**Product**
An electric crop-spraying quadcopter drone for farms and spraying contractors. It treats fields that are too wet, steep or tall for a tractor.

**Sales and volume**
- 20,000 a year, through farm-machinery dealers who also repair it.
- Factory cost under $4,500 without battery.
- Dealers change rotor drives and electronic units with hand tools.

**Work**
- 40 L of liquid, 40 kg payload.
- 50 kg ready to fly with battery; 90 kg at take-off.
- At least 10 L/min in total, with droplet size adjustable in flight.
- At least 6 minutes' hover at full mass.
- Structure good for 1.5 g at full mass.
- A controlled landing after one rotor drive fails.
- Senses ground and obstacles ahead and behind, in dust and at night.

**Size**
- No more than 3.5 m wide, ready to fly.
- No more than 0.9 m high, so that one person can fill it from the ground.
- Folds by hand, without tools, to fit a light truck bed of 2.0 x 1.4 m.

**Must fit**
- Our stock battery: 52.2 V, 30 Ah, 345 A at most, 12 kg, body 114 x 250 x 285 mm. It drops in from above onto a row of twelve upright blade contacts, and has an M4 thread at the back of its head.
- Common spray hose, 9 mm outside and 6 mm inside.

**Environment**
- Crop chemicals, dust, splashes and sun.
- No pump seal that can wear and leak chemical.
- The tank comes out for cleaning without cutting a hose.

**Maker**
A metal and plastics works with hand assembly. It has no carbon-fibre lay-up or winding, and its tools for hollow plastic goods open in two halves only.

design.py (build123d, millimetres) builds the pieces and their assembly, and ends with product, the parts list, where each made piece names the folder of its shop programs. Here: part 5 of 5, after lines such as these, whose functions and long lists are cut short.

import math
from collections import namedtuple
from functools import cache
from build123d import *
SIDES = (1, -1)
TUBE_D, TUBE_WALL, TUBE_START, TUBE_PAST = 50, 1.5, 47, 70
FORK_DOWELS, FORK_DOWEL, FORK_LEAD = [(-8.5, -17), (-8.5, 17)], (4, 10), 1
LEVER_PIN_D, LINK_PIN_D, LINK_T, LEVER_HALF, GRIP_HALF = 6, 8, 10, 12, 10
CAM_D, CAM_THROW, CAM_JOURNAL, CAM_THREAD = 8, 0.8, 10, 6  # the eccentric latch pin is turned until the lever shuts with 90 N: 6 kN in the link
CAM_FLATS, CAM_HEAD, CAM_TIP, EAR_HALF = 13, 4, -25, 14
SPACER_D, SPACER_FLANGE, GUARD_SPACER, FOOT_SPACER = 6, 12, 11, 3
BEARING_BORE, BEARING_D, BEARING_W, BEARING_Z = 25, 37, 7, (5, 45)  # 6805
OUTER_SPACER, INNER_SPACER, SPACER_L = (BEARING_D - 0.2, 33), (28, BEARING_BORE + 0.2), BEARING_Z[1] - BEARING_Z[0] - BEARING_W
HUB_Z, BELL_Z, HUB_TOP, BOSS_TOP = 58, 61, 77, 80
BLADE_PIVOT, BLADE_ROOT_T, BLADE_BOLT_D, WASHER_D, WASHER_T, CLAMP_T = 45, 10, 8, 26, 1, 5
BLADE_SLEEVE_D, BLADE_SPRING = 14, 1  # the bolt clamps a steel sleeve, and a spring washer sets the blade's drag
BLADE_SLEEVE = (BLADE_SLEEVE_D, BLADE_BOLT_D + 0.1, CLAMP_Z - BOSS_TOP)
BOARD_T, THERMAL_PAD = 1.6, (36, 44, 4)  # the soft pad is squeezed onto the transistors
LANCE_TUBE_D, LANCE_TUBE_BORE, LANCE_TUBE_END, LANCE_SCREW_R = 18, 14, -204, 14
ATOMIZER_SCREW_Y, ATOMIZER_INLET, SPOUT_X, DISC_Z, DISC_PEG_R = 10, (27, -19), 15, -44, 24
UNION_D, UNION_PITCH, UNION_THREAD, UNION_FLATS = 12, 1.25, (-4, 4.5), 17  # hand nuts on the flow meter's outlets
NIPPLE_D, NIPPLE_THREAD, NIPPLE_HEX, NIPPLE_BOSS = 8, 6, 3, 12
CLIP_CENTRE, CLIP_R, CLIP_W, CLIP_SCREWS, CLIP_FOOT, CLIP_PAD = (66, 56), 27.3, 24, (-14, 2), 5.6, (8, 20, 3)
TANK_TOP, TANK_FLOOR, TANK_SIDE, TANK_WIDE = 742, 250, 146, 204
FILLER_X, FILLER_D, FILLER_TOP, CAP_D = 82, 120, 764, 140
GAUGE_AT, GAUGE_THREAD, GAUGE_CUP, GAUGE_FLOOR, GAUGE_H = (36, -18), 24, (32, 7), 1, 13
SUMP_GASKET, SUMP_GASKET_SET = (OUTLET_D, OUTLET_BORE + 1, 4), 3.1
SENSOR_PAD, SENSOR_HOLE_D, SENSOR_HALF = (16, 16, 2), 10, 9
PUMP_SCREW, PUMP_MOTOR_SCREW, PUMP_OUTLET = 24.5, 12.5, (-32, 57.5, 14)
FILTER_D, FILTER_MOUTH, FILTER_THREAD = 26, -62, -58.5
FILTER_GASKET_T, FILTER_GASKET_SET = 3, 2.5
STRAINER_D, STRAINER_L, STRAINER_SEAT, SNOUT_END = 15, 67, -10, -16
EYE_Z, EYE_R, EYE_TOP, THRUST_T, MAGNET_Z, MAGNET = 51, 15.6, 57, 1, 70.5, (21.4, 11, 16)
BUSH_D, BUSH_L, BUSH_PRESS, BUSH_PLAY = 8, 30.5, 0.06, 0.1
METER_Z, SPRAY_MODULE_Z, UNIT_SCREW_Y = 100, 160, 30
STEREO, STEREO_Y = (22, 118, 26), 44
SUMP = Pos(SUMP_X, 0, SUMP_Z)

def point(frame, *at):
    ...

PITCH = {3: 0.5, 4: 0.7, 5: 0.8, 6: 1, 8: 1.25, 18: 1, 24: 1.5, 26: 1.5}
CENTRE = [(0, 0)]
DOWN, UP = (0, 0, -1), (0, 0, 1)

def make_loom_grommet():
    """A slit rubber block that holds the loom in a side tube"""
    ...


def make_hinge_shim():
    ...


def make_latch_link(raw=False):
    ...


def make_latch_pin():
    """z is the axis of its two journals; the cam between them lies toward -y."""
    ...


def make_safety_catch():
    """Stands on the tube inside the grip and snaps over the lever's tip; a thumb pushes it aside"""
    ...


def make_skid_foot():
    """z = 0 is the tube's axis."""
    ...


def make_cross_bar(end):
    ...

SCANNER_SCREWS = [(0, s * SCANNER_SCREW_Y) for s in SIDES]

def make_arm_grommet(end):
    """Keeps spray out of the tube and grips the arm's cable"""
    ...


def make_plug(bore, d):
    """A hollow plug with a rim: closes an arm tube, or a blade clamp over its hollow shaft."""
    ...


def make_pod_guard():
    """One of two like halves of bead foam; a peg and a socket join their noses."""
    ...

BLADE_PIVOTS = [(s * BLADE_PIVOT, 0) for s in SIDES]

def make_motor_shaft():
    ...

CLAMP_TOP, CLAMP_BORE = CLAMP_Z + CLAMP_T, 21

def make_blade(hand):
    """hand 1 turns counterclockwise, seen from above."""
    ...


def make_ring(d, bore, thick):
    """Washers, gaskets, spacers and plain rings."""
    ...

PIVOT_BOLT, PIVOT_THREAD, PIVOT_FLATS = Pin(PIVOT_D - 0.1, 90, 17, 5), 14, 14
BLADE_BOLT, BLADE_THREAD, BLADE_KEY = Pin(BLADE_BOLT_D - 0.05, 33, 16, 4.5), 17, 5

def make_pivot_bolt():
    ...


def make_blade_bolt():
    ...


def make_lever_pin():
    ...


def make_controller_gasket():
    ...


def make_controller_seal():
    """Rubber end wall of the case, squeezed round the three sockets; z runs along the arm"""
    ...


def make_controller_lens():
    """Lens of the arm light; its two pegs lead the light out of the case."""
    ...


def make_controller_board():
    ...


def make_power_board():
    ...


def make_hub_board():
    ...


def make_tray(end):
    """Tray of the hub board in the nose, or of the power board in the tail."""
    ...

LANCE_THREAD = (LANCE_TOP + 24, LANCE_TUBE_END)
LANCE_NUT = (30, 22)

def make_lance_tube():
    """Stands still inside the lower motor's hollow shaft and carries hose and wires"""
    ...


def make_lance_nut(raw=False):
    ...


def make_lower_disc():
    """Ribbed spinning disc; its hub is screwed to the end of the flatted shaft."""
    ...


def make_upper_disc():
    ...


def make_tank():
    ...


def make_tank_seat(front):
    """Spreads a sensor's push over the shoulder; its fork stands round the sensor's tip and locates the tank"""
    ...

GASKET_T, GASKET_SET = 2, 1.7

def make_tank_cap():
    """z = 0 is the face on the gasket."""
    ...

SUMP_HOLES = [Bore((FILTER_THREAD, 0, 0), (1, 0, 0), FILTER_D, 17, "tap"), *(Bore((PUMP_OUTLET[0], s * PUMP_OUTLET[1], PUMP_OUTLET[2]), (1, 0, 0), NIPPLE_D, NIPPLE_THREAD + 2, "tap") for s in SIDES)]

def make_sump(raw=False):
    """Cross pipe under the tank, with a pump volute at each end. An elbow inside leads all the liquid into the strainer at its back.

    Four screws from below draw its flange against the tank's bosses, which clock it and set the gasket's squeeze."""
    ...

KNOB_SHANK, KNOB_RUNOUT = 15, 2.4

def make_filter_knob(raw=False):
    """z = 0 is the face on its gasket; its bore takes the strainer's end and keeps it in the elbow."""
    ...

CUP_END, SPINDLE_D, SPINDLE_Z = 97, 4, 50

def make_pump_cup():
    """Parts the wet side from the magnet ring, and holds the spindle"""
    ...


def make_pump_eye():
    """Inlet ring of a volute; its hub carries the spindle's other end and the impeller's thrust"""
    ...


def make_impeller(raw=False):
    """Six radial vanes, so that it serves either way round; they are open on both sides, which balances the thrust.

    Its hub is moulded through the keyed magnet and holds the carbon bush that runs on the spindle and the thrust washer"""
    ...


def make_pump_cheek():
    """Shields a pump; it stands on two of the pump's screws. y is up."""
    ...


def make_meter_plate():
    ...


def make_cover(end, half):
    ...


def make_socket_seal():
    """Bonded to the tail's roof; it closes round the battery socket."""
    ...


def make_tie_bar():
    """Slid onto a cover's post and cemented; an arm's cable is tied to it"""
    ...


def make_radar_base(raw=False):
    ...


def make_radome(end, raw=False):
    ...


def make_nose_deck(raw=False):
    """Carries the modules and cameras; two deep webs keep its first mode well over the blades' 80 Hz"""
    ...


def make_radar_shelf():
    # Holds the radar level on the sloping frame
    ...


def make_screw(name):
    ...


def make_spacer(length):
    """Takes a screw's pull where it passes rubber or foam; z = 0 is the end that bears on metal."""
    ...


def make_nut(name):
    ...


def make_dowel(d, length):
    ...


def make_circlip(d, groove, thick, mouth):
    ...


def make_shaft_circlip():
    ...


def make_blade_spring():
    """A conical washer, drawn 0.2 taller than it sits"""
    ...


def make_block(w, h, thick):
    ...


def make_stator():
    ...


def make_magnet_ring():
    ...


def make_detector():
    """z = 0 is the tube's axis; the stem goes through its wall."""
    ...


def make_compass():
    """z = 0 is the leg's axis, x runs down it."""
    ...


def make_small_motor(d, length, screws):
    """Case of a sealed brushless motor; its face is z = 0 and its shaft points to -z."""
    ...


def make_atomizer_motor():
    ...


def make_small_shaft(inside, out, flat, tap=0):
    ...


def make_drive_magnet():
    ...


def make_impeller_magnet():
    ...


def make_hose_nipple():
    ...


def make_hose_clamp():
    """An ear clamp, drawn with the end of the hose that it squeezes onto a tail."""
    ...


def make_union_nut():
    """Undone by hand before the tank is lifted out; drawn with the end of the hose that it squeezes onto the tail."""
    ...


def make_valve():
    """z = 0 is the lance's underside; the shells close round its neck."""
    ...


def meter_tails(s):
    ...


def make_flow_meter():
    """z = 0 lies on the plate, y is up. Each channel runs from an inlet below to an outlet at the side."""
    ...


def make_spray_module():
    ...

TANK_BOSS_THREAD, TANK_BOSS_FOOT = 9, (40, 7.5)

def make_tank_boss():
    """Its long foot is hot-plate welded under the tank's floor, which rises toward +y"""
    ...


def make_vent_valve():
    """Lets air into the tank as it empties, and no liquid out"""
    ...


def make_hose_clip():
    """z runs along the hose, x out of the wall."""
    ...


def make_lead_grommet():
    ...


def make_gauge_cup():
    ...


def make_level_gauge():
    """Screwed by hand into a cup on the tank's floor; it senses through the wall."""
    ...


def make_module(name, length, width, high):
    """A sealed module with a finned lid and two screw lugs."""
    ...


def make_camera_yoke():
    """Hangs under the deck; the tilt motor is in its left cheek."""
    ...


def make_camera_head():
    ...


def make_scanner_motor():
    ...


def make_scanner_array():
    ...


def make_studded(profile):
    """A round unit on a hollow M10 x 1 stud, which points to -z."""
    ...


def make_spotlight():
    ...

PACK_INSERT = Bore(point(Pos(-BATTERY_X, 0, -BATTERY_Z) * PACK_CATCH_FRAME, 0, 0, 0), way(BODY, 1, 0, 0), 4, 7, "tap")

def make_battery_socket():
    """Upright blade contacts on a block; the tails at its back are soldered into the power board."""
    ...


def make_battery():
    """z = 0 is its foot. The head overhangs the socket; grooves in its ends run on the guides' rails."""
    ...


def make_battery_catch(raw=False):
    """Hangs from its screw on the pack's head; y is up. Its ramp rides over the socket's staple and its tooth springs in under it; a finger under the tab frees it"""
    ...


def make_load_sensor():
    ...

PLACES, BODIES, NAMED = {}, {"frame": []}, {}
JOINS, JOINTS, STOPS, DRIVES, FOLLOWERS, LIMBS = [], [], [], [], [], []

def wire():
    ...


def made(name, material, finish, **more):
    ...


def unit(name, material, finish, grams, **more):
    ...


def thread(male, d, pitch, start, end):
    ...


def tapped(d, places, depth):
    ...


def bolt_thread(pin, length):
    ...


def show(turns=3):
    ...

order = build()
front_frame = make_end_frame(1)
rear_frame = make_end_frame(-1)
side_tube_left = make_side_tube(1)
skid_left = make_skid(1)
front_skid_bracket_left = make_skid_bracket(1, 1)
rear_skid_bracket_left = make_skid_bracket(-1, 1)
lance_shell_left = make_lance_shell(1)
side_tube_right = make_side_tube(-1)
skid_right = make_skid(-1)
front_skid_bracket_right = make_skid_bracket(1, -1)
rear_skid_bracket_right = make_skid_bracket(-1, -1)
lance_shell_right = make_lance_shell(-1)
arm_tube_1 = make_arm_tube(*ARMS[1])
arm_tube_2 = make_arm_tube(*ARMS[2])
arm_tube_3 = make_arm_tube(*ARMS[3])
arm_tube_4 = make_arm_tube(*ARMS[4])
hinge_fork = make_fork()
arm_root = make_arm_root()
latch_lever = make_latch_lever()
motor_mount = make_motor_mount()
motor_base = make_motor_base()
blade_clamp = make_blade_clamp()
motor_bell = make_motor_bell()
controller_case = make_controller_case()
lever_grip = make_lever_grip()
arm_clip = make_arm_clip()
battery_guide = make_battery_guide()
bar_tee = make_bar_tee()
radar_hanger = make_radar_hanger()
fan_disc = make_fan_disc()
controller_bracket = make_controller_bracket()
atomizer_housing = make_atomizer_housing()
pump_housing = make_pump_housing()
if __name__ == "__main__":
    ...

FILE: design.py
    hub_tray = make_tray(1)
    power_tray = make_tray(-1)
    hinge_shim = make_hinge_shim()
    latch_link = make_latch_link()
    pivot_bolt = make_pivot_bolt()
    blade_bolt = make_blade_bolt()
    lever_pin = make_lever_pin()
    tube_plug = make_plug(TUBE_D - 2 * TUBE_WALL, TUBE_D)
    hub_cap = make_plug(CLAMP_BORE, 29)
    pod_guard = make_pod_guard()
    motor_shaft = make_motor_shaft()
    bearing_spacer = make_ring(*OUTER_SPACER, SPACER_L)
    blade_ccw = make_blade(1)
    blade_cw = make_blade(-1)
    blade_washer = make_ring(WASHER_D, BLADE_SLEEVE_D + 0.2, WASHER_T)
    red_lens = make_controller_lens()
    green_lens = make_controller_lens()
    controller_board = make_controller_board()
    power_board = make_power_board()
    hub_board = make_hub_board()
    lance_tube = make_lance_tube()
    lance_nut = make_lance_nut()
    lower_disc = make_lower_disc()
    upper_disc = make_upper_disc()
    tank = make_tank()
    tank_cap = make_tank_cap()
    sump = make_sump()
    filter_knob = make_filter_knob()
    pump_cup = make_pump_cup()
    impeller = make_impeller()
    cap_gasket = make_ring(FILLER_D - 0.4, FILLER_D - 12, GASKET_T)
    sump_gasket = make_ring(*SUMP_GASKET)
    filter_gasket = make_ring(FILTER_D + 8, FILTER_D - 0.6, FILTER_GASKET_T)
    clip_pad = make_block(*CLIP_PAD)
    skid_foot = make_skid_foot()
    thermal_pad = make_block(*THERMAL_PAD)
    meter_plate = make_meter_plate()
    nose_deck = make_nose_deck()
    radar_shelf = make_radar_shelf()
    nose_top_cover = make_cover(1, 1)
    nose_bottom_cover = make_cover(1, -1)
    front_arm_grommet = make_arm_grommet(1)
    front_radome = make_radome(1)
    front_cross_bar = make_cross_bar(1)
    tail_top_cover = make_cover(-1, 1)
    tail_bottom_cover = make_cover(-1, -1)
    rear_arm_grommet = make_arm_grommet(-1)
    rear_radome = make_radome(-1)
    rear_cross_bar = make_cross_bar(-1)
    radar_base = make_radar_base()
    pump_eye = make_pump_eye()
    tie_bar = make_tie_bar()
    tank_pad = make_block(*SENSOR_PAD)
    loom_grommet = make_loom_grommet()
    button_screw_m3x8 = make_screw("ISO7380 M3x8")
    button_screw_m4x12 = make_screw("ISO7380 M4x12")
    button_screw_m4x32 = make_screw("ISO7380 M4x32")
    button_screw_m4x35 = make_screw("ISO7380 M4x35")
    button_screw_m4x8 = make_screw("ISO7380 M4x8")
    button_screw_m5x40 = make_screw("ISO7380 M5x40")
    button_screw_m5x8 = make_screw("ISO7380 M5x8")
    button_screw_m6x10 = make_screw("ISO7380 M6x10")
    screw_m2_5x8 = make_screw("ISO4762 M2.5x8")
    screw_m3x6 = make_screw("ISO4762 M3x6")
    screw_m3x8 = make_screw("ISO4762 M3x8")
    screw_m4x10 = make_screw("ISO4762 M4x10")
    screw_m4x20 = make_screw("ISO4762 M4x20")
    screw_m4x75 = make_screw("ISO4762 M4x75")
    screw_m5x12 = make_screw("ISO4762 M5x12")
    screw_m5x14 = make_screw("ISO4762 M5x14")
    screw_m5x25 = make_screw("ISO4762 M5x25")
    screw_m6x16 = make_screw("ISO4762 M6x16")
    tapping_screw_2_9x13 = make_screw("TAPPING 2.9x13")
    tapping_screw_2_9x8 = make_screw("TAPPING 2.9x8")
    tapping_screw_2_9x9_5 = make_screw("TAPPING 2.9x9.5")
    tapping_screw_3_5x13 = make_screw("TAPPING 3.5x13")
    tapping_screw_4_2x13 = make_screw("TAPPING 4.2x13")
    tapping_screw_4_2x16 = make_screw("TAPPING 4.2x16")
    lock_nut_m4 = make_nut("ISO10511 M4")
    lock_nut_m5 = make_nut("ISO7040 M5")
    lock_nut_m8 = make_nut("ISO7040 M8")
    thin_nut_m10 = make_nut("ISO4035 M10x1")
    e_clip = make_circlip(11, 5, 0.7, 4.1)
    lever_magnet = make_dowel(6, 3)
    pump_o_ring = Torus(26, 1)
    bearing_outer_ring = make_ring(BEARING_D, 28.9, BEARING_W)
    bearing_inner_ring = make_ring(28.8, BEARING_BORE, BEARING_W)
    circlip = make_shaft_circlip()
    pump_spindle = make_dowel(SPINDLE_D, 45)
    stator = make_stator()
    magnet_ring = make_magnet_ring()
    atomizer_motor = make_atomizer_motor()
    atomizer_shaft = make_small_shaft(34, -DISC_Z - 2, 15, 2.5)
    pump_motor = make_small_motor(42, 40, [(s * PUMP_MOTOR_SCREW, 0) for s in SIDES])
    pump_shaft = make_small_shaft(34, 10, 4)
    drive_magnet = make_drive_magnet()
    impeller_magnet = make_impeller_magnet()
    strainer = make_ring(STRAINER_D, STRAINER_D - 1, STRAINER_L)
    spray_valve = make_valve()
    flow_meter = make_flow_meter()
    spray_module = make_spray_module()
    level_gauge = make_level_gauge()
    load_sensor = make_load_sensor()
    arm_detector = make_detector()
    flight_module = make_module("Flight module", 72, 66, 24)
    radio_module = make_module("Radio module", 58, 48, 14)
    stereo_camera = make_module("Stereo camera", *STEREO)
    camera_yoke = make_camera_yoke()
    camera_head = make_camera_head()
    radar_motor = make_scanner_motor()
    radar_array = make_scanner_array()
    positioning_antenna = make_studded([(22, 0), (20, 34, 4), (0, 34)])
    radio_antenna = make_studded([(8, 0), (7, 10), (4.5, 14), (4, 76, 3), (0, 76)])
    spotlight = make_spotlight()
    battery_socket = make_battery_socket()
    battery = make_battery()
    battery_catch = make_battery_catch()
    union_nut = make_union_nut()
    gauge_cup = make_gauge_cup()
    link_pin = make_dowel(LINK_PIN_D, 2 * LEVER_HALF)
    grip_pin = make_dowel(4, 2 * GRIP_HALF)
    lead_grommet = make_lead_grommet()
    vent_valve = make_vent_valve()
    thrust_washer = make_ring(8, SPINDLE_D + 0.1, THRUST_T)

    guard_spacer = make_spacer(GUARD_SPACER)
    foot_spacer = make_spacer(FOOT_SPACER)
    hose_clip = make_hose_clip()
    latch_pin = make_latch_pin()
    safety_catch = make_safety_catch()
    lock_nut_m6 = make_nut("ISO7040 M6")
    fork_dowel = make_dowel(*FORK_DOWEL)
    screw_m5x16 = make_screw("ISO4762 M5x16")
    shaft_spacer = make_ring(*INNER_SPACER, SPACER_L)
    blade_sleeve = make_ring(*BLADE_SLEEVE)
    blade_spring = make_blade_spring()
    thin_nut_m18 = make_nut("M18x1")
    hose_nipple = make_hose_nipple()
    hose_clamp = make_hose_clamp()
    tank_boss = make_tank_boss()
    side_tank_seat = make_tank_seat(False)
    front_tank_seat = make_tank_seat(True)
    controller_gasket = make_controller_gasket()
    controller_seal = make_controller_seal()
    socket_seal = make_socket_seal()
    pump_cheek = make_pump_cheek()
    screw_m4x55 = make_screw("ISO4762 M4x55")
    compass = make_compass()
    impeller_bush = make_ring(BUSH_D + BUSH_PRESS, SPINDLE_D + BUSH_PLAY, BUSH_L)
    assembly = Compound(children=[
        *[at * front_frame for at in PLACES["Front frame"]],  # Front frame
        *[at * rear_frame for at in PLACES["Rear frame"]],  # Rear frame
        *[at * side_tube_left for at in PLACES["Side tube left"]],  # Side tube left
        *[at * skid_left for at in PLACES["Skid left"]],  # Skid left
        *[at * front_skid_bracket_left for at in PLACES["Front skid bracket left"]],  # Front skid bracket left
        *[at * rear_skid_bracket_left for at in PLACES["Rear skid bracket left"]],  # Rear skid bracket left
        *[at * lance_shell_left for at in PLACES["Lance shell left"]],  # Lance shell left
        *[at * side_tube_right for at in PLACES["Side tube right"]],  # Side tube right
        *[at * skid_right for at in PLACES["Skid right"]],  # Skid right
        *[at * front_skid_bracket_right for at in PLACES["Front skid bracket right"]],  # Front skid bracket right
        *[at * rear_skid_bracket_right for at in PLACES["Rear skid bracket right"]],  # Rear skid bracket right
        *[at * lance_shell_right for at in PLACES["Lance shell right"]],  # Lance shell right
        *[at * arm_tube_1 for at in PLACES["Arm tube 1"]],  # Arm tube 1
        *[at * arm_tube_2 for at in PLACES["Arm tube 2"]],  # Arm tube 2
        *[at * arm_tube_3 for at in PLACES["Arm tube 3"]],  # Arm tube 3
        *[at * arm_tube_4 for at in PLACES["Arm tube 4"]],  # Arm tube 4
        *[at * hinge_fork for at in PLACES["Hinge fork"]],  # Hinge fork
        *[at * arm_root for at in PLACES["Arm root"]],  # Arm root
        *[at * latch_lever for at in PLACES["Latch lever"]],  # Latch lever
        *[at * motor_mount for at in PLACES["Motor mount"]],  # Motor mount
        *[at * motor_base for at in PLACES["Motor base"]],  # Motor base
        *[at * blade_clamp for at in PLACES["Blade clamp"]],  # Blade clamp
        *[at * motor_bell for at in PLACES["Motor bell"]],  # Motor bell
        *[at * controller_case for at in PLACES["Controller case"]],  # Controller case
        *[at * lever_grip for at in PLACES["Lever grip"]],  # Lever grip
        *[at * arm_clip for at in PLACES["Arm clip"]],  # Arm clip
        *[at * battery_guide for at in PLACES["Battery guide"]],  # Battery guide
        *[at * bar_tee for at in PLACES["Bar tee"]],  # Bar tee
        *[at * radar_hanger for at in PLACES["Radar hanger"]],  # Radar hanger
        *[at * fan_disc for at in PLACES["Fan disc"]],  # Fan disc
        *[at * controller_bracket for at in PLACES["Controller bracket"]],  # Controller bracket
        *[at * atomizer_housing for at in PLACES["Atomizer housing"]],  # Atomizer housing
        *[at * pump_housing for at in PLACES["Pump housing"]],  # Pump housing
        *[at * hub_tray for at in PLACES["Hub tray"]],  # Hub tray
        *[at * power_tray for at in PLACES["Power tray"]],  # Power tray
        *[at * hinge_shim for at in PLACES["Hinge shim"]],  # Hinge shim
        *[at * latch_link for at in PLACES["Latch link"]],  # Latch link
        *[at * pivot_bolt for at in PLACES["Pivot bolt"]],  # Pivot bolt
        *[at * blade_bolt for at in PLACES["Blade bolt"]],  # Blade bolt
        *[at * lever_pin for at in PLACES["Lever pin"]],  # Lever pin
        *[at * tube_plug for at in PLACES["Tube plug"]],  # Tube plug
        *[at * hub_cap for at in PLACES["Hub cap"]],  # Hub cap
        *[at * pod_guard for at in PLACES["Pod guard"]],  # Pod guard
        *[at * motor_shaft for at in PLACES["Motor shaft"]],  # Motor shaft
        *[at * bearing_spacer for at in PLACES["Bearing spacer"]],  # Bearing spacer
        *[at * blade_ccw for at in PLACES["Blade CCW"]],  # Blade CCW
        *[at * blade_cw for at in PLACES["Blade CW"]],  # Blade CW
        *[at * blade_washer for at in PLACES["Blade washer"]],  # Blade washer
        *[at * red_lens for at in PLACES["Red lens"]],  # Red lens
        *[at * green_lens for at in PLACES["Green lens"]],  # Green lens
        *[at * controller_board for at in PLACES["Controller board"]],  # Controller board
        *[at * power_board for at in PLACES["Power board"]],  # Power board
        *[at * hub_board for at in PLACES["Hub board"]],  # Hub board
        *[at * lance_tube for at in PLACES["Lance tube"]],  # Lance tube
        *[at * lance_nut for at in PLACES["Lance nut"]],  # Lance nut
        *[at * lower_disc for at in PLACES["Lower disc"]],  # Lower disc
        *[at * upper_disc for at in PLACES["Upper disc"]],  # Upper disc
        *[at * tank for at in PLACES["Tank"]],  # Tank
        *[at * tank_cap for at in PLACES["Tank cap"]],  # Tank cap
        *[at * sump for at in PLACES["Sump"]],  # Sump
        *[at * filter_knob for at in PLACES["Filter knob"]],  # Filter knob
        *[at * pump_cup for at in PLACES["Pump cup"]],  # Pump cup
        *[at * impeller for at in PLACES["Impeller"]],  # Impeller
        *[at * cap_gasket for at in PLACES["Cap gasket"]],  # Cap gasket
        *[at * sump_gasket for at in PLACES["Sump gasket"]],  # Sump gasket
        *[at * filter_gasket for at in PLACES["Filter gasket"]],  # Filter gasket
        *[at * clip_pad for at in PLACES["Clip pad"]],  # Clip pad
        *[at * skid_foot for at in PLACES["Skid foot"]],  # Skid foot
        *[at * thermal_pad for at in PLACES["Thermal pad"]],  # Thermal pad
        *[at * meter_plate for at in PLACES["Meter plate"]],  # Meter plate
        *[at * nose_deck for at in PLACES["Nose deck"]],  # Nose deck
        *[at * radar_shelf for at in PLACES["Radar shelf"]],  # Radar shelf
        *[at * nose_top_cover for at in PLACES["Nose top cover"]],  # Nose top cover
        *[at * nose_bottom_cover for at in PLACES["Nose bottom cover"]],  # Nose bottom cover
        *[at * front_arm_grommet for at in PLACES["Front arm grommet"]],  # Front arm grommet
        *[at * front_radome for at in PLACES["Front radome"]],  # Front radome
        *[at * front_cross_bar for at in PLACES["Front cross bar"]],  # Front cross bar
        *[at * tail_top_cover for at in PLACES["Tail top cover"]],  # Tail top cover
        *[at * tail_bottom_cover for at in PLACES["Tail bottom cover"]],  # Tail bottom cover
        *[at * rear_arm_grommet for at in PLACES["Rear arm grommet"]],  # Rear arm grommet
        *[at * rear_radome for at in PLACES["Rear radome"]],  # Rear radome
        *[at * rear_cross_bar for at in PLACES["Rear cross bar"]],  # Rear cross bar
        *[at * radar_base for at in PLACES["Radar base"]],  # Radar base
        *[at * pump_eye for at in PLACES["Pump eye"]],  # Pump eye
        *[at * tie_bar for at in PLACES["Tie bar"]],  # Tie bar
        *[at * tank_pad for at in PLACES["Tank pad"]],  # Tank pad
        *[at * loom_grommet for at in PLACES["Loom grommet"]],  # Loom grommet
        *[at * button_screw_m3x8 for at in PLACES["Button screw M3x8"]],  # Button screw M3x8
        *[at * button_screw_m4x12 for at in PLACES["Button screw M4x12"]],  # Button screw M4x12
        *[at * button_screw_m4x32 for at in PLACES["Button screw M4x32"]],  # Button screw M4x32
        *[at * button_screw_m4x35 for at in PLACES["Button screw M4x35"]],  # Button screw M4x35
        *[at * button_screw_m4x8 for at in PLACES["Button screw M4x8"]],  # Button screw M4x8
        *[at * button_screw_m5x40 for at in PLACES["Button screw M5x40"]],  # Button screw M5x40
        *[at * button_screw_m5x8 for at in PLACES["Button screw M5x8"]],  # Button screw M5x8
        *[at * button_screw_m6x10 for at in PLACES["Button screw M6x10"]],  # Button screw M6x10
        *[at * screw_m2_5x8 for at in PLACES["Screw M2.5x8"]],  # Screw M2.5x8
        *[at * screw_m3x6 for at in PLACES["Screw M3x6"]],  # Screw M3x6
        *[at * screw_m3x8 for at in PLACES["Screw M3x8"]],  # Screw M3x8
        *[at * screw_m4x10 for at in PLACES["Screw M4x10"]],  # Screw M4x10
        *[at * screw_m4x20 for at in PLACES["Screw M4x20"]],  # Screw M4x20
        *[at * screw_m4x75 for at in PLACES["Screw M4x75"]],  # Screw M4x75
        *[at * screw_m5x12 for at in PLACES["Screw M5x12"]],  # Screw M5x12
        *[at * screw_m5x14 for at in PLACES["Screw M5x14"]],  # Screw M5x14
        *[at * screw_m5x25 for at in PLACES["Screw M5x25"]],  # Screw M5x25
        *[at * screw_m6x16 for at in PLACES["Screw M6x16"]],  # Screw M6x16
        *[at * tapping_screw_2_9x13 for at in PLACES["Tapping screw 2.9x13"]],  # Tapping screw 2.9x13
        *[at * tapping_screw_2_9x8 for at in PLACES["Tapping screw 2.9x8"]],  # Tapping screw 2.9x8
        *[at * tapping_screw_2_9x9_5 for at in PLACES["Tapping screw 2.9x9.5"]],  # Tapping screw 2.9x9.5
        *[at * tapping_screw_3_5x13 for at in PLACES["Tapping screw 3.5x13"]],  # Tapping screw 3.5x13
        *[at * tapping_screw_4_2x13 for at in PLACES["Tapping screw 4.2x13"]],  # Tapping screw 4.2x13
        *[at * tapping_screw_4_2x16 for at in PLACES["Tapping screw 4.2x16"]],  # Tapping screw 4.2x16
        *[at * lock_nut_m4 for at in PLACES["Lock nut M4"]],  # Lock nut M4
        *[at * lock_nut_m5 for at in PLACES["Lock nut M5"]],  # Lock nut M5
        *[at * lock_nut_m8 for at in PLACES["Lock nut M8"]],  # Lock nut M8
        *[at * thin_nut_m10 for at in PLACES["Thin nut M10"]],  # Thin nut M10
        *[at * e_clip for at in PLACES["E-clip"]],  # E-clip
        *[at * lever_magnet for at in PLACES["Lever magnet"]],  # Lever magnet
        *[at * pump_o_ring for at in PLACES["Pump O-ring"]],  # Pump O-ring
        *[at * bearing_outer_ring for at in PLACES["Bearing outer ring"]],  # Bearing outer ring
        *[at * bearing_inner_ring for at in PLACES["Bearing inner ring"]],  # Bearing inner ring
        *[at * circlip for at in PLACES["Circlip"]],  # Circlip
        *[at * pump_spindle for at in PLACES["Pump spindle"]],  # Pump spindle
        *[at * stator for at in PLACES["Stator"]],  # Stator
        *[at * magnet_ring for at in PLACES["Magnet ring"]],  # Magnet ring
        *[at * atomizer_motor for at in PLACES["Atomizer motor"]],  # Atomizer motor
        *[at * atomizer_shaft for at in PLACES["Atomizer shaft"]],  # Atomizer shaft
        *[at * pump_motor for at in PLACES["Pump motor"]],  # Pump motor
        *[at * pump_shaft for at in PLACES["Pump shaft"]],  # Pump shaft
        *[at * drive_magnet for at in PLACES["Drive magnet"]],  # Drive magnet
        *[at * impeller_magnet for at in PLACES["Impeller magnet"]],  # Impeller magnet
        *[at * strainer for at in PLACES["Strainer"]],  # Strainer
        *[at * spray_valve for at in PLACES["Spray valve"]],  # Spray valve
        *[at * flow_meter for at in PLACES["Flow meter"]],  # Flow meter
        *[at * spray_module for at in PLACES["Spray module"]],  # Spray module
        *[at * level_gauge for at in PLACES["Level gauge"]],  # Level gauge
        *[at * gauge_cup for at in PLACES["Gauge cup"]],  # Gauge cup
        *[at * union_nut for at in PLACES["Union nut"]],  # Union nut
        *[at * battery_catch for at in PLACES["Battery catch"]],  # Battery catch
        *[at * load_sensor for at in PLACES["Load sensor"]],  # Load sensor
        *[at * arm_detector for at in PLACES["Arm detector"]],  # Arm detector
        *[at * flight_module for at in PLACES["Flight module"]],  # Flight module
        *[at * radio_module for at in PLACES["Radio module"]],  # Radio module
        *[at * stereo_camera for at in PLACES["Stereo camera"]],  # Stereo camera
        *[at * camera_yoke for at in PLACES["Camera yoke"]],  # Camera yoke
        *[at * camera_head for at in PLACES["Camera head"]],  # Camera head
        *[at * radar_motor for at in PLACES["Radar motor"]],  # Radar motor
        *[at * radar_array for at in PLACES["Radar array"]],  # Radar array
        *[at * positioning_antenna for at in PLACES["Positioning antenna"]],  # Positioning antenna
        *[at * radio_antenna for at in PLACES["Radio antenna"]],  # Radio antenna
        *[at * spotlight for at in PLACES["Spotlight"]],  # Spotlight
        *[at * battery_socket for at in PLACES["Battery socket"]],  # Battery socket
        *[at * battery for at in PLACES["Battery"]],  # Battery
        *[at * link_pin for at in PLACES["Link pin"]],  # Link pin
        *[at * grip_pin for at in PLACES["Grip pin"]],  # Grip pin
        *[at * lead_grommet for at in PLACES["Lead grommet"]],  # Lead grommet
        *[at * vent_valve for at in PLACES["Vent valve"]],  # Vent valve
        *[at * thrust_washer for at in PLACES["Thrust washer"]],  # Thrust washer
        *[at * guard_spacer for at in PLACES["Guard spacer"]],  # Guard spacer
        *[at * foot_spacer for at in PLACES["Foot spacer"]],  # Foot spacer
        *[at * hose_clip for at in PLACES["Hose clip"]],  # Hose clip
        *[at * latch_pin for at in PLACES["Latch pin"]],  # Latch pin
        *[at * safety_catch for at in PLACES["Safety catch"]],  # Safety catch
        *[at * lock_nut_m6 for at in PLACES["Lock nut M6"]],  # Lock nut M6
        *[at * fork_dowel for at in PLACES["Fork dowel"]],  # Fork dowel
        *[at * screw_m5x16 for at in PLACES["Screw M5x16"]],  # Screw M5x16
        *[at * shaft_spacer for at in PLACES["Shaft spacer"]],  # Shaft spacer
        *[at * blade_sleeve for at in PLACES["Blade sleeve"]],  # Blade sleeve
        *[at * blade_spring for at in PLACES["Blade spring"]],  # Blade spring
        *[at * thin_nut_m18 for at in PLACES["Thin nut M18"]],  # Thin nut M18
        *[at * hose_nipple for at in PLACES["Hose nipple"]],  # Hose nipple
        *[at * hose_clamp for at in PLACES["Hose clamp"]],  # Hose clamp
        *[at * tank_boss for at in PLACES["Tank boss"]],  # Tank boss
        *[at * side_tank_seat for at in PLACES["Side tank seat"]],  # Side tank seat
        *[at * front_tank_seat for at in PLACES["Front tank seat"]],  # Front tank seat
        *[at * controller_gasket for at in PLACES["Controller gasket"]],  # Controller gasket
        *[at * controller_seal for at in PLACES["Controller seal"]],  # Controller seal
        *[at * socket_seal for at in PLACES["Socket seal"]],  # Socket seal
        *[at * pump_cheek for at in PLACES["Pump cheek"]],  # Pump cheek
        *[at * screw_m4x55 for at in PLACES["Screw M4x55"]],  # Screw M4x55
        *[at * compass for at in PLACES["Compass"]],  # Compass
        *[at * impeller_bush for at in PLACES["Impeller bush"]],  # Impeller bush
    ])
    pieces = {
        **made("Front frame", "aluminium A380", "#26272b paint"),
        **made("Rear frame", "aluminium A380", "#26272b paint"),
        **made("Side tube left", "aluminium 6063-T6", "#33353c paint"),
        **made("Skid left", "aluminium 6061-T6", "#202125 paint"),
        **made("Front skid bracket left", "aluminium A380", "#26272b paint"),
        **made("Rear skid bracket left", "aluminium A380", "#26272b paint"),
        **made("Lance shell left", "PA6-GF30", "#2c2d31 plastic"),
        **made("Side tube right", "aluminium 6063-T6", "#33353c paint"),
        **made("Skid right", "aluminium 6061-T6", "#202125 paint"),
        **made("Front skid bracket right", "aluminium A380", "#26272b paint"),
        **made("Rear skid bracket right", "aluminium A380", "#26272b paint"),
        **made("Lance shell right", "PA6-GF30", "#2c2d31 plastic"),
        **made("Arm tube 1", "aluminium 7075-T6", "#202125 paint"),
        **made("Arm tube 2", "aluminium 7075-T6", "#202125 paint"),
        **made("Arm tube 3", "aluminium 7075-T6", "#202125 paint"),
        **made("Arm tube 4", "aluminium 7075-T6", "#202125 paint"),
        **made("Hinge fork", "aluminium A380", "#26272b paint"),
        **made("Arm root", "aluminium A380", "#26272b paint"),
        **made("Latch lever", "aluminium A380", "#26272b paint"),
        **made("Motor mount", "aluminium A380", "#26272b paint"),
        **made("Motor base", "aluminium A380", "#26272b paint"),
        **made("Blade clamp", "aluminium A380", "#26272b paint"),
        **made("Motor bell", "aluminium A380", "#26272b paint", threads=[thread(False, BLADE_BOLT_D, 1.25, (x, y, BOSS_TOP), (x, y, BELL_Z)) for x, y in BLADE_PIVOTS]),
        **made("Controller case", "aluminium A380", "#3c3d42 paint"),
        **made("Lever grip", "PA6-GF30", "#1d1e21 plastic"),
        **made("Arm clip", "PA6-GF30", "#1d1e21 plastic"),
        **made("Battery guide", "PA6-GF30", "#1d1e21 plastic"),
        **made("Bar tee", "PA6-GF30", "#1d1e21 plastic"),
        **made("Radar hanger", "PA6-GF30", "#1d1e21 plastic"),
        **made("Fan disc", "PA6-GF30", "#1d1e21 plastic"),
        **made("Controller bracket", "PA6-GF30", "#1d1e21 plastic"),
        **made("Atomizer housing", "PP-GF30", "#1d1e21 plastic"),
        **made("Pump housing", "PA6-GF30", "#1d1e21 plastic"),
        **made("Hub tray", "PA6-GF30 V0", "#1d1e21 plastic"),
        **made("Power tray", "PA6-GF30 V0", "#1d1e21 plastic"),
        **made("Hinge shim", "PET", "#77767b plastic"),
        **made("Latch link", "stainless steel 420", "stainless steel"),
        **made("Pivot bolt", "bolt steel 23MnB4", "zinc steel", threads=[bolt_thread(PIVOT_BOLT, PIVOT_THREAD)]),
        **made("Blade bolt", "bolt steel 23MnB4", "zinc steel", threads=[bolt_thread(BLADE_BOLT, BLADE_THREAD)]),
        **made("Lever pin", "stainless steel 304", "stainless steel"),
        **made("Tube plug", "TPE", "black rubber"),
        **made("Hub cap", "TPE", "black rubber"),
        **made("Pod guard", "foam", "#404044 plastic"),
        **made("Motor shaft", "stainless steel 303", "stainless steel"),
        **made("Bearing spacer", "aluminium 6061-T6", "aluminium"),
        **made("Blade CCW", "PPS-GF40", "#dfcdb2 plastic"),
        **made("Blade CW", "PPS-GF40", "#dfcdb2 plastic"),
        **made("Blade washer", "PET", "white plastic"),
        **made("Red lens", "PC", "#d9736f plastic", folder="controller_lens"),
        **made("Green lens", "PC", "#bfe0cc plastic", folder="controller_lens"),
        **made("Controller board", "FR4", "#17181a plastic"),
        **made("Power board", "FR4", "#17181a plastic"),
        **made("Hub board", "FR4", "#17181a plastic"),
        **made("Lance tube", "aluminium 6061-T6", "#202125 paint", threads=[thread(True, LANCE_TUBE_D, 1, (0, 0, LANCE_THREAD[1]), (0, 0, LANCE_THREAD[0]))]),
        **made("Lance nut", "PA6-GF30", "#1d1e21 plastic", threads=[thread(False, LANCE_TUBE_D, 1, (0, 0, 0), (0, 0, LANCE_NUT[1]))]),
        **made("Lower disc", "acetal (POM)", "#5b4630 plastic"),
        **made("Upper disc", "acetal (POM)", "#5b4630 plastic"),
        **made("Tank", "HDPE", "#ebe3da plastic"),
        **made("Tank cap", "PP", "#1d1e21 plastic"),
        **made("Sump", "PP-GF30", "#38393d plastic", threads=[thread(False, h.d, PITCH[h.d], h.at, Vector(h.at) + Vector(h.along) * h.depth) for h in SUMP_HOLES]),
        **made("Filter knob", "PP-GF30", "#1d1e21 plastic", threads=[thread(True, FILTER_D, PITCH[FILTER_D], (0, 0, -KNOB_SHANK), (0, 0, -KNOB_RUNOUT))]),
        **made("Pump cup", "PP-GF30", "#1d1e21 plastic"),
        **made("Impeller", "PP-GF30", "white plastic"),
        **made("Cap gasket", "rubber EPDM", "black rubber"),
        **made("Sump gasket", "rubber EPDM", "black rubber"),
        **made("Filter gasket", "rubber EPDM", "black rubber"),
        **made("Clip pad", "rubber EPDM", "black rubber"),
        **made("Skid foot", "rubber EPDM", "black rubber"),
        **made("Thermal pad", "silicone", "#8fa3b8 plastic"),
        **made("Meter plate", "aluminium 5052-H32", "#202125 paint"),
        **made("Nose deck", "aluminium A380", "#202125 paint"),
        **made("Radar shelf", "aluminium 5052-H32", "#202125 paint"),
        **made("Nose top cover", "ASA", "#9c9fa5 plastic"),
        **made("Nose bottom cover", "ASA", "#9c9fa5 plastic"),
        **made("Front arm grommet", "rubber EPDM", "black rubber"),
        **made("Front radome", "ASA", "#a9acb3 plastic"),
        **made("Front cross bar", "aluminium 6061-T6", "#202125 paint"),
        **made("Tail top cover", "ASA", "#9c9fa5 plastic"),
        **made("Tail bottom cover", "ASA", "#9c9fa5 plastic"),
        **made("Rear arm grommet", "rubber EPDM", "black rubber"),
        **made("Rear radome", "ASA", "#a9acb3 plastic"),
        **made("Rear cross bar", "aluminium 6061-T6", "#202125 paint"),
        **made("Radar base", "PA6-GF30", "#45464c plastic"),
        **made("Pump eye", "PP-GF30", "#1d1e21 plastic"),
        **made("Tie bar", "ASA", "#9c9fa5 plastic"),
        **made("Tank pad", "rubber EPDM", "black rubber"),
        **made("Loom grommet", "rubber EPDM", "black rubber"),
        **made("Latch pin", "stainless steel 420", "stainless steel", threads=[thread(True, CAM_THREAD, PITCH[CAM_THREAD], (0, 0, CAM_TIP), (0, 0, 1.5 - EAR_HALF))]),
        **made("Safety catch", "PA6", "#1d1e21 plastic"),
        **made("Battery catch", "acetal (POM)", "#1d1e21 plastic"),
        **made("Shaft spacer", "aluminium 6061-T6", "aluminium"),
        **made("Blade sleeve", "stainless steel 303", "stainless steel"),
        **made("Side tank seat", "HDPE", "#ebe3da plastic"),
        **made("Front tank seat", "HDPE", "#ebe3da plastic"),
        **made("Controller gasket", "rubber EPDM", "black rubber"),
        **made("Controller seal", "TPE", "black rubber"),
        **made("Socket seal", "rubber EPDM", "black rubber"),
        **made("Pump cheek", "PA6-GF30", "#1d1e21 plastic"),
        "Button screw M3x8": {"bought": "ISO7380 M3x8 stainless with locking patch"},
        "Button screw M4x12": {"bought": "ISO7380 M4x12 stainless with locking patch"},
        "Button screw M4x32": {"bought": "ISO7380 M4x32 A2"},
        "Button screw M4x35": {"bought": "ISO7380 M4x35 A2"},
        "Button screw M4x8": {"bought": "ISO7380 M4x8 stainless with locking patch"},
        "Button screw M5x40": {"bought": "ISO7380 M5x40 A2"},
        "Button screw M5x8": {"bought": "ISO7380 M5x8 stainless with locking patch"},
        "Button screw M6x10": {"bought": "ISO7380 M6x10 stainless with locking patch"},
        "Screw M2.5x8": {"bought": "ISO4762 M2.5x8 stainless with locking patch"},
        "Screw M3x6": {"bought": "ISO4762 M3x6 stainless with locking patch"},
        "Screw M3x8": {"bought": "ISO4762 M3x8 stainless with locking patch"},
        "Screw M4x10": {"bought": "ISO4762 M4x10 stainless with locking patch"},
        "Screw M4x20": {"bought": "ISO4762 M4x20 A2"},
        "Screw M4x75": {"bought": "ISO4762 M4x75 stainless with locking patch"},
        "Screw M5x12": {"bought": "ISO4762 M5x12 stainless with locking patch"},
        "Screw M5x14": {"bought": "ISO4762 M5x14 stainless with locking patch"},
        "Screw M5x25": {"bought": "ISO4762 M5x25 A2"},
        "Screw M6x16": {"bought": "ISO4762 M6x16 stainless with locking patch"},
        "Tapping screw 2.9x13": {"bought": "TAPPING 2.9x13"},
        "Tapping screw 2.9x8": {"bought": "TAPPING 2.9x8"},
        "Tapping screw 2.9x9.5": {"bought": "TAPPING 2.9x9.5"},
        "Tapping screw 3.5x13": {"bought": "TAPPING 3.5x13"},
        "Tapping screw 4.2x13": {"bought": "TAPPING 4.2x13"},
        "Tapping screw 4.2x16": {"bought": "TAPPING 4.2x16"},
        "Lock nut M4": {"bought": "ISO10511 M4 stainless"},
        "Lock nut M5": {"bought": "ISO7040 M5 stainless"},
        "Lock nut M8": {"bought": "ISO7040 M8 stainless"},
        "Thin nut M10": {"bought": "ISO4035 M10x1 stainless"},
        "E-clip": {"bought": "DIN6799 5"},
        "Lever magnet": {"bought": "MAGNET 6x3"},
        "Pump O-ring": {"bought": "ORING 50x2"},
        "Bearing outer ring": {"bought": "BEARING 6805"},
        "Bearing inner ring": {"bought": "BEARING 6805"},
        "Circlip": unit("circlip DIN 471 25 x 1.2", "spring steel", "blackened steel", 2, flexible=True),
        "Pump spindle": unit("ground alumina ceramic rod 4 x 45", "ceramic", "white plastic", 2),
        "Stator": unit("frameless brushless outrunner motor 10033, 48 rpm/V, 52 V 4000 W", "copper", "copper", 720),
        "Magnet ring": unit("frameless brushless outrunner motor 10033, 48 rpm/V, 52 V 4000 W", "steel", "#34353a paint", 350),
        "Atomizer motor": unit("sealed brushless atomizer motor with driver, 52 V 90 W", "aluminium", "black paint", 95, threads=tapped(3, [(0, s * ATOMIZER_SCREW_Y) for s in SIDES], 7)),
        "Atomizer shaft": unit("sealed brushless atomizer motor with driver, 52 V 90 W", "stainless steel", "stainless steel", 12, threads=[thread(False, 2.5, 0.45, (0, 0, DISC_Z + 2), (0, 0, DISC_Z + 10))]),
        "Pump motor": unit("sealed brushless pump motor with driver, 52 V 100 W", "aluminium", "black paint", 140, threads=tapped(3, [(s * PUMP_MOTOR_SCREW, 0) for s in SIDES], 7)),
        "Pump shaft": unit("sealed brushless pump motor with driver, 52 V 100 W", "stainless steel", "stainless steel", 7),
        "Drive magnet": unit("magnetic coupling, outer ring 38 x 28, 0.3 N m", "steel", "zinc steel", 85),
        "Impeller magnet": unit("magnetic coupling, sheathed inner ring 21 x 11 with two keyways", "ferrite", "dark grey plastic", 20),
        "Strainer": unit("stainless mesh strainer tube 15 x 67, 50 mesh", "stainless steel", "stainless steel", 6),
        "Spray valve": unit("anti-drip solenoid valve 52 V 4 W, bore 5", "PP", "#1d1e21 plastic", 70),
        "Flow meter": unit("two-channel electromagnetic flow meter 12 V, 0.25 to 20 L/min", "PP", "#1d1e21 plastic", 220,
                           threads=[*tapped(4, [(s * UNIT_SCREW_Y, 0) for s in SIDES], 8), *(thread(True, UNION_D, UNION_PITCH, *(point(meter_tails(s)[1], 0, 0, z) for z in (UNION_THREAD[0] - 1, UNION_THREAD[1]))) for s in SIDES)]),
        "Spray module": unit("sealed spray control module 52 V 8 A", "PA6", "#1d1e21 plastic", 130, threads=tapped(4, [(s * UNIT_SCREW_Y, 0) for s in SIDES], 8)),
        "Level gauge": unit("capacitive level sensor 12 V, M24 x 1.5", "HDPE", "#1d1e21 plastic", 12, threads=[thread(True, GAUGE_THREAD, PITCH[GAUGE_THREAD], (0, 0, GAUGE_CUP[1]), (0, 0, GAUGE_FLOOR + 0.5))]),
        "Gauge cup": unit("weld-on sensor cup M24 x 1.5", "HDPE", "#1d1e21 plastic", 3, threads=[thread(False, GAUGE_THREAD, PITCH[GAUGE_THREAD], (0, 0, GAUGE_CUP[1]), (0, 0, GAUGE_FLOOR))]),
        "Union nut": unit("hose union nut M12 x 1.25 for 9 x 6 hose", "PP", "#1d1e21 plastic", 3, threads=[thread(False, UNION_D, UNION_PITCH, *((0, 0, z) for z in UNION_THREAD))]),
        "Load sensor": unit("strain-gauge beam load cell 50 kg", "aluminium 7075-T6", "black paint", 35),
        "Arm detector": unit("potted Hall sensor 12 V", "PA6", "#1d1e21 plastic", 4),
        "Flight module": unit("sealed flight control module with IMU on dampers, barometer and RTK receiver, 12 V 12 W", "aluminium", "#4a4b50 paint", 190),
        "Radio module": unit("sealed radio module 2.4 / 5.8 GHz, 12 V 6 W", "aluminium", "#77767b paint", 70),
        "Stereo camera": unit("stereo camera unit 12 V 3 W", "aluminium", "#1d1e21 plastic", 90),
        "Camera yoke": unit("tilting FPV camera with gimbal motor, 12 V 4 W", "aluminium", "#1d1e21 plastic", 70),
        "Camera head": unit("tilting FPV camera with gimbal motor, 12 V 4 W", "aluminium", "#1d1e21 plastic", 45),
        "Radar motor": unit("rotating phased-array radar with scan motor, 12 V 12 W", "aluminium", "aluminium", 130, threads=tapped(4, SCANNER_SCREWS, 8)),
        "Radar array": unit("rotating phased-array radar with scan motor, 12 V 12 W", "aluminium", "#b9a25a paint", 130),
        "Positioning antenna": unit("GNSS RTK helix antenna, stud mount", "ASA", "#9c9fa5 plastic", 35, threads=[thread(True, 10, 1, (0, 0, 0), (0, 0, -10))]),
        "Radio antenna": unit("rod antenna 2.4 / 5.8 GHz, stud mount", "PA6", "#1d1e21 plastic", 12, threads=[thread(True, 10, 1, (0, 0, 0), (0, 0, -10))]),
        "Spotlight": unit("LED spotlight 52 V 20 W in a cast heat sink, stud mount", "aluminium", "#1d1e21 plastic", 60, threads=[thread(True, 10, 1, (0, 0, 0), (0, 0, -10))]),
        "Battery socket": unit("blade battery connector, 12 contacts, 60 V 350 A", "PBT-GF30", "#3a352a plastic", 110),
        "Battery": unit("lithium battery pack 14S 52.2 V 30 Ah, with protection, fuse, thermistor and power switch", "PC", "#3f3d3e plastic", 12000,
                        threads=[thread(False, 4, PITCH[4], PACK_INSERT.at, PACK_INSERT.at + PACK_INSERT.along * PACK_INSERT.depth)]),
        "Link pin": unit("hardened grooved pin ISO 8741, 8 x 24", "stainless steel", "stainless steel", 9),
        "Grip pin": unit("grooved pin ISO 8742, 4 x 20", "stainless steel", "stainless steel", 2),
        "Lead grommet": unit("open grommet for a 10 mm hole in a 4 mm wall, bore 7", "rubber EPDM", "black rubber", 0.5),
        "Vent valve": unit("snap-in duckbill vent valve for a 5 mm hole", "silicone", "#2a2a2c plastic", 1),
        "Thrust washer": unit("alumina thrust washer 8 x 4.1 x 1", "ceramic", "white plastic", 0.2),
        "Guard spacer": unit("flanged compression limiter for M4, 6 x 11", "aluminium", "aluminium", 0.7),
        "Foot spacer": unit("flanged compression limiter for M4, 6 x 3", "aluminium", "aluminium", 0.4),
        "Hose clip": unit("P-clip for 9 mm hose", "PA6", "#1d1e21 plastic", 1),
        "Lock nut M6": {"bought": "ISO7040 M6 stainless"},
        "Fork dowel": unit("dowel pin ISO 2338, 4 m6 x 10", "stainless steel", "stainless steel", 1),
        "Screw M5x16": {"bought": "ISO4762 M5x16 stainless with locking patch"},
        "Blade spring": unit("conical spring washer 24 x 14.4 x 0.4, 1.4 high when free, 150 N", "stainless spring steel 301", "stainless steel", 1, flexible=True),
        "Thin nut M18": unit("thin sensor nut M18 x 1, 24 across flats, with locking patch", "stainless steel", "stainless steel", 8, threads=tapped(LANCE_TUBE_D, CENTRE, 4)),
        "Hose nipple": unit("barbed hose nipple M8 for 6 mm bore, with sealing patch", "stainless steel", "stainless steel", 5, threads=[thread(True, NIPPLE_D, PITCH[NIPPLE_D], (0, 0, -NIPPLE_HEX - NIPPLE_THREAD), (0, 0, -NIPPLE_HEX))]),
        "Hose clamp": unit("stepless ear clamp 11.3 x 7", "stainless steel", "stainless steel", 2),
        "Tank boss": unit("weld-on tank boss on a 14 x 40 foot, with a blind stainless M5 insert", "HDPE", "#ebe3da plastic", 5, threads=tapped(5, CENTRE, TANK_BOSS_THREAD)),
        "Screw M4x55": {"bought": "ISO4762 M4x55 A2"},
        "Compass": unit("potted CAN compass 12 V with a socket and a through lead", "PA6", "#1d1e21 plastic", 8),
        "Impeller bush": unit("resin-impregnated carbon-graphite pump bush 4 x 8, cut to 30.5", "graphite", "dark grey plastic", 2),
    }
    product = {
        "name": "Coaxial crop-spraying quadcopter, 40 L",
        "yearly": 20000,
        "pieces": pieces,
        "bodies": BODIES,
        "joins": JOINS,
        "joints": JOINTS,
        "stops": STOPS,
        "followers": FOLLOWERS,
        "limbs": LIMBS,
        "drives": DRIVES,
        "tools": [{"on": "Tank-1", "at": [FILLER_X, 0, 520], "payload_kg": 40}],
        "balances": True,
        "harnesses": wire(),
        "order": order,
        "show": show(),
        "carries": [{"on": ["Tank-1"], "newtons": 400}],
        "spec": {"grams": 50000, "size": [None, None, 780], "volts": 52,
                 "loads": [{"on": NAMED["mount", n, 0], "newtons": 330, "way": UP} for n in (1, 3)],  # an arm's thrust at 1.5 g and 90 kg
                 "flows": [{"of": "water", "in": [FILLER_X, 0, TANK_TOP], "out": point(SUMP, PUMP_OUTLET[0] + 2, s * PUMP_OUTLET[1], PUMP_OUTLET[2]), "bore": 4} for s in SIDES]},
    }
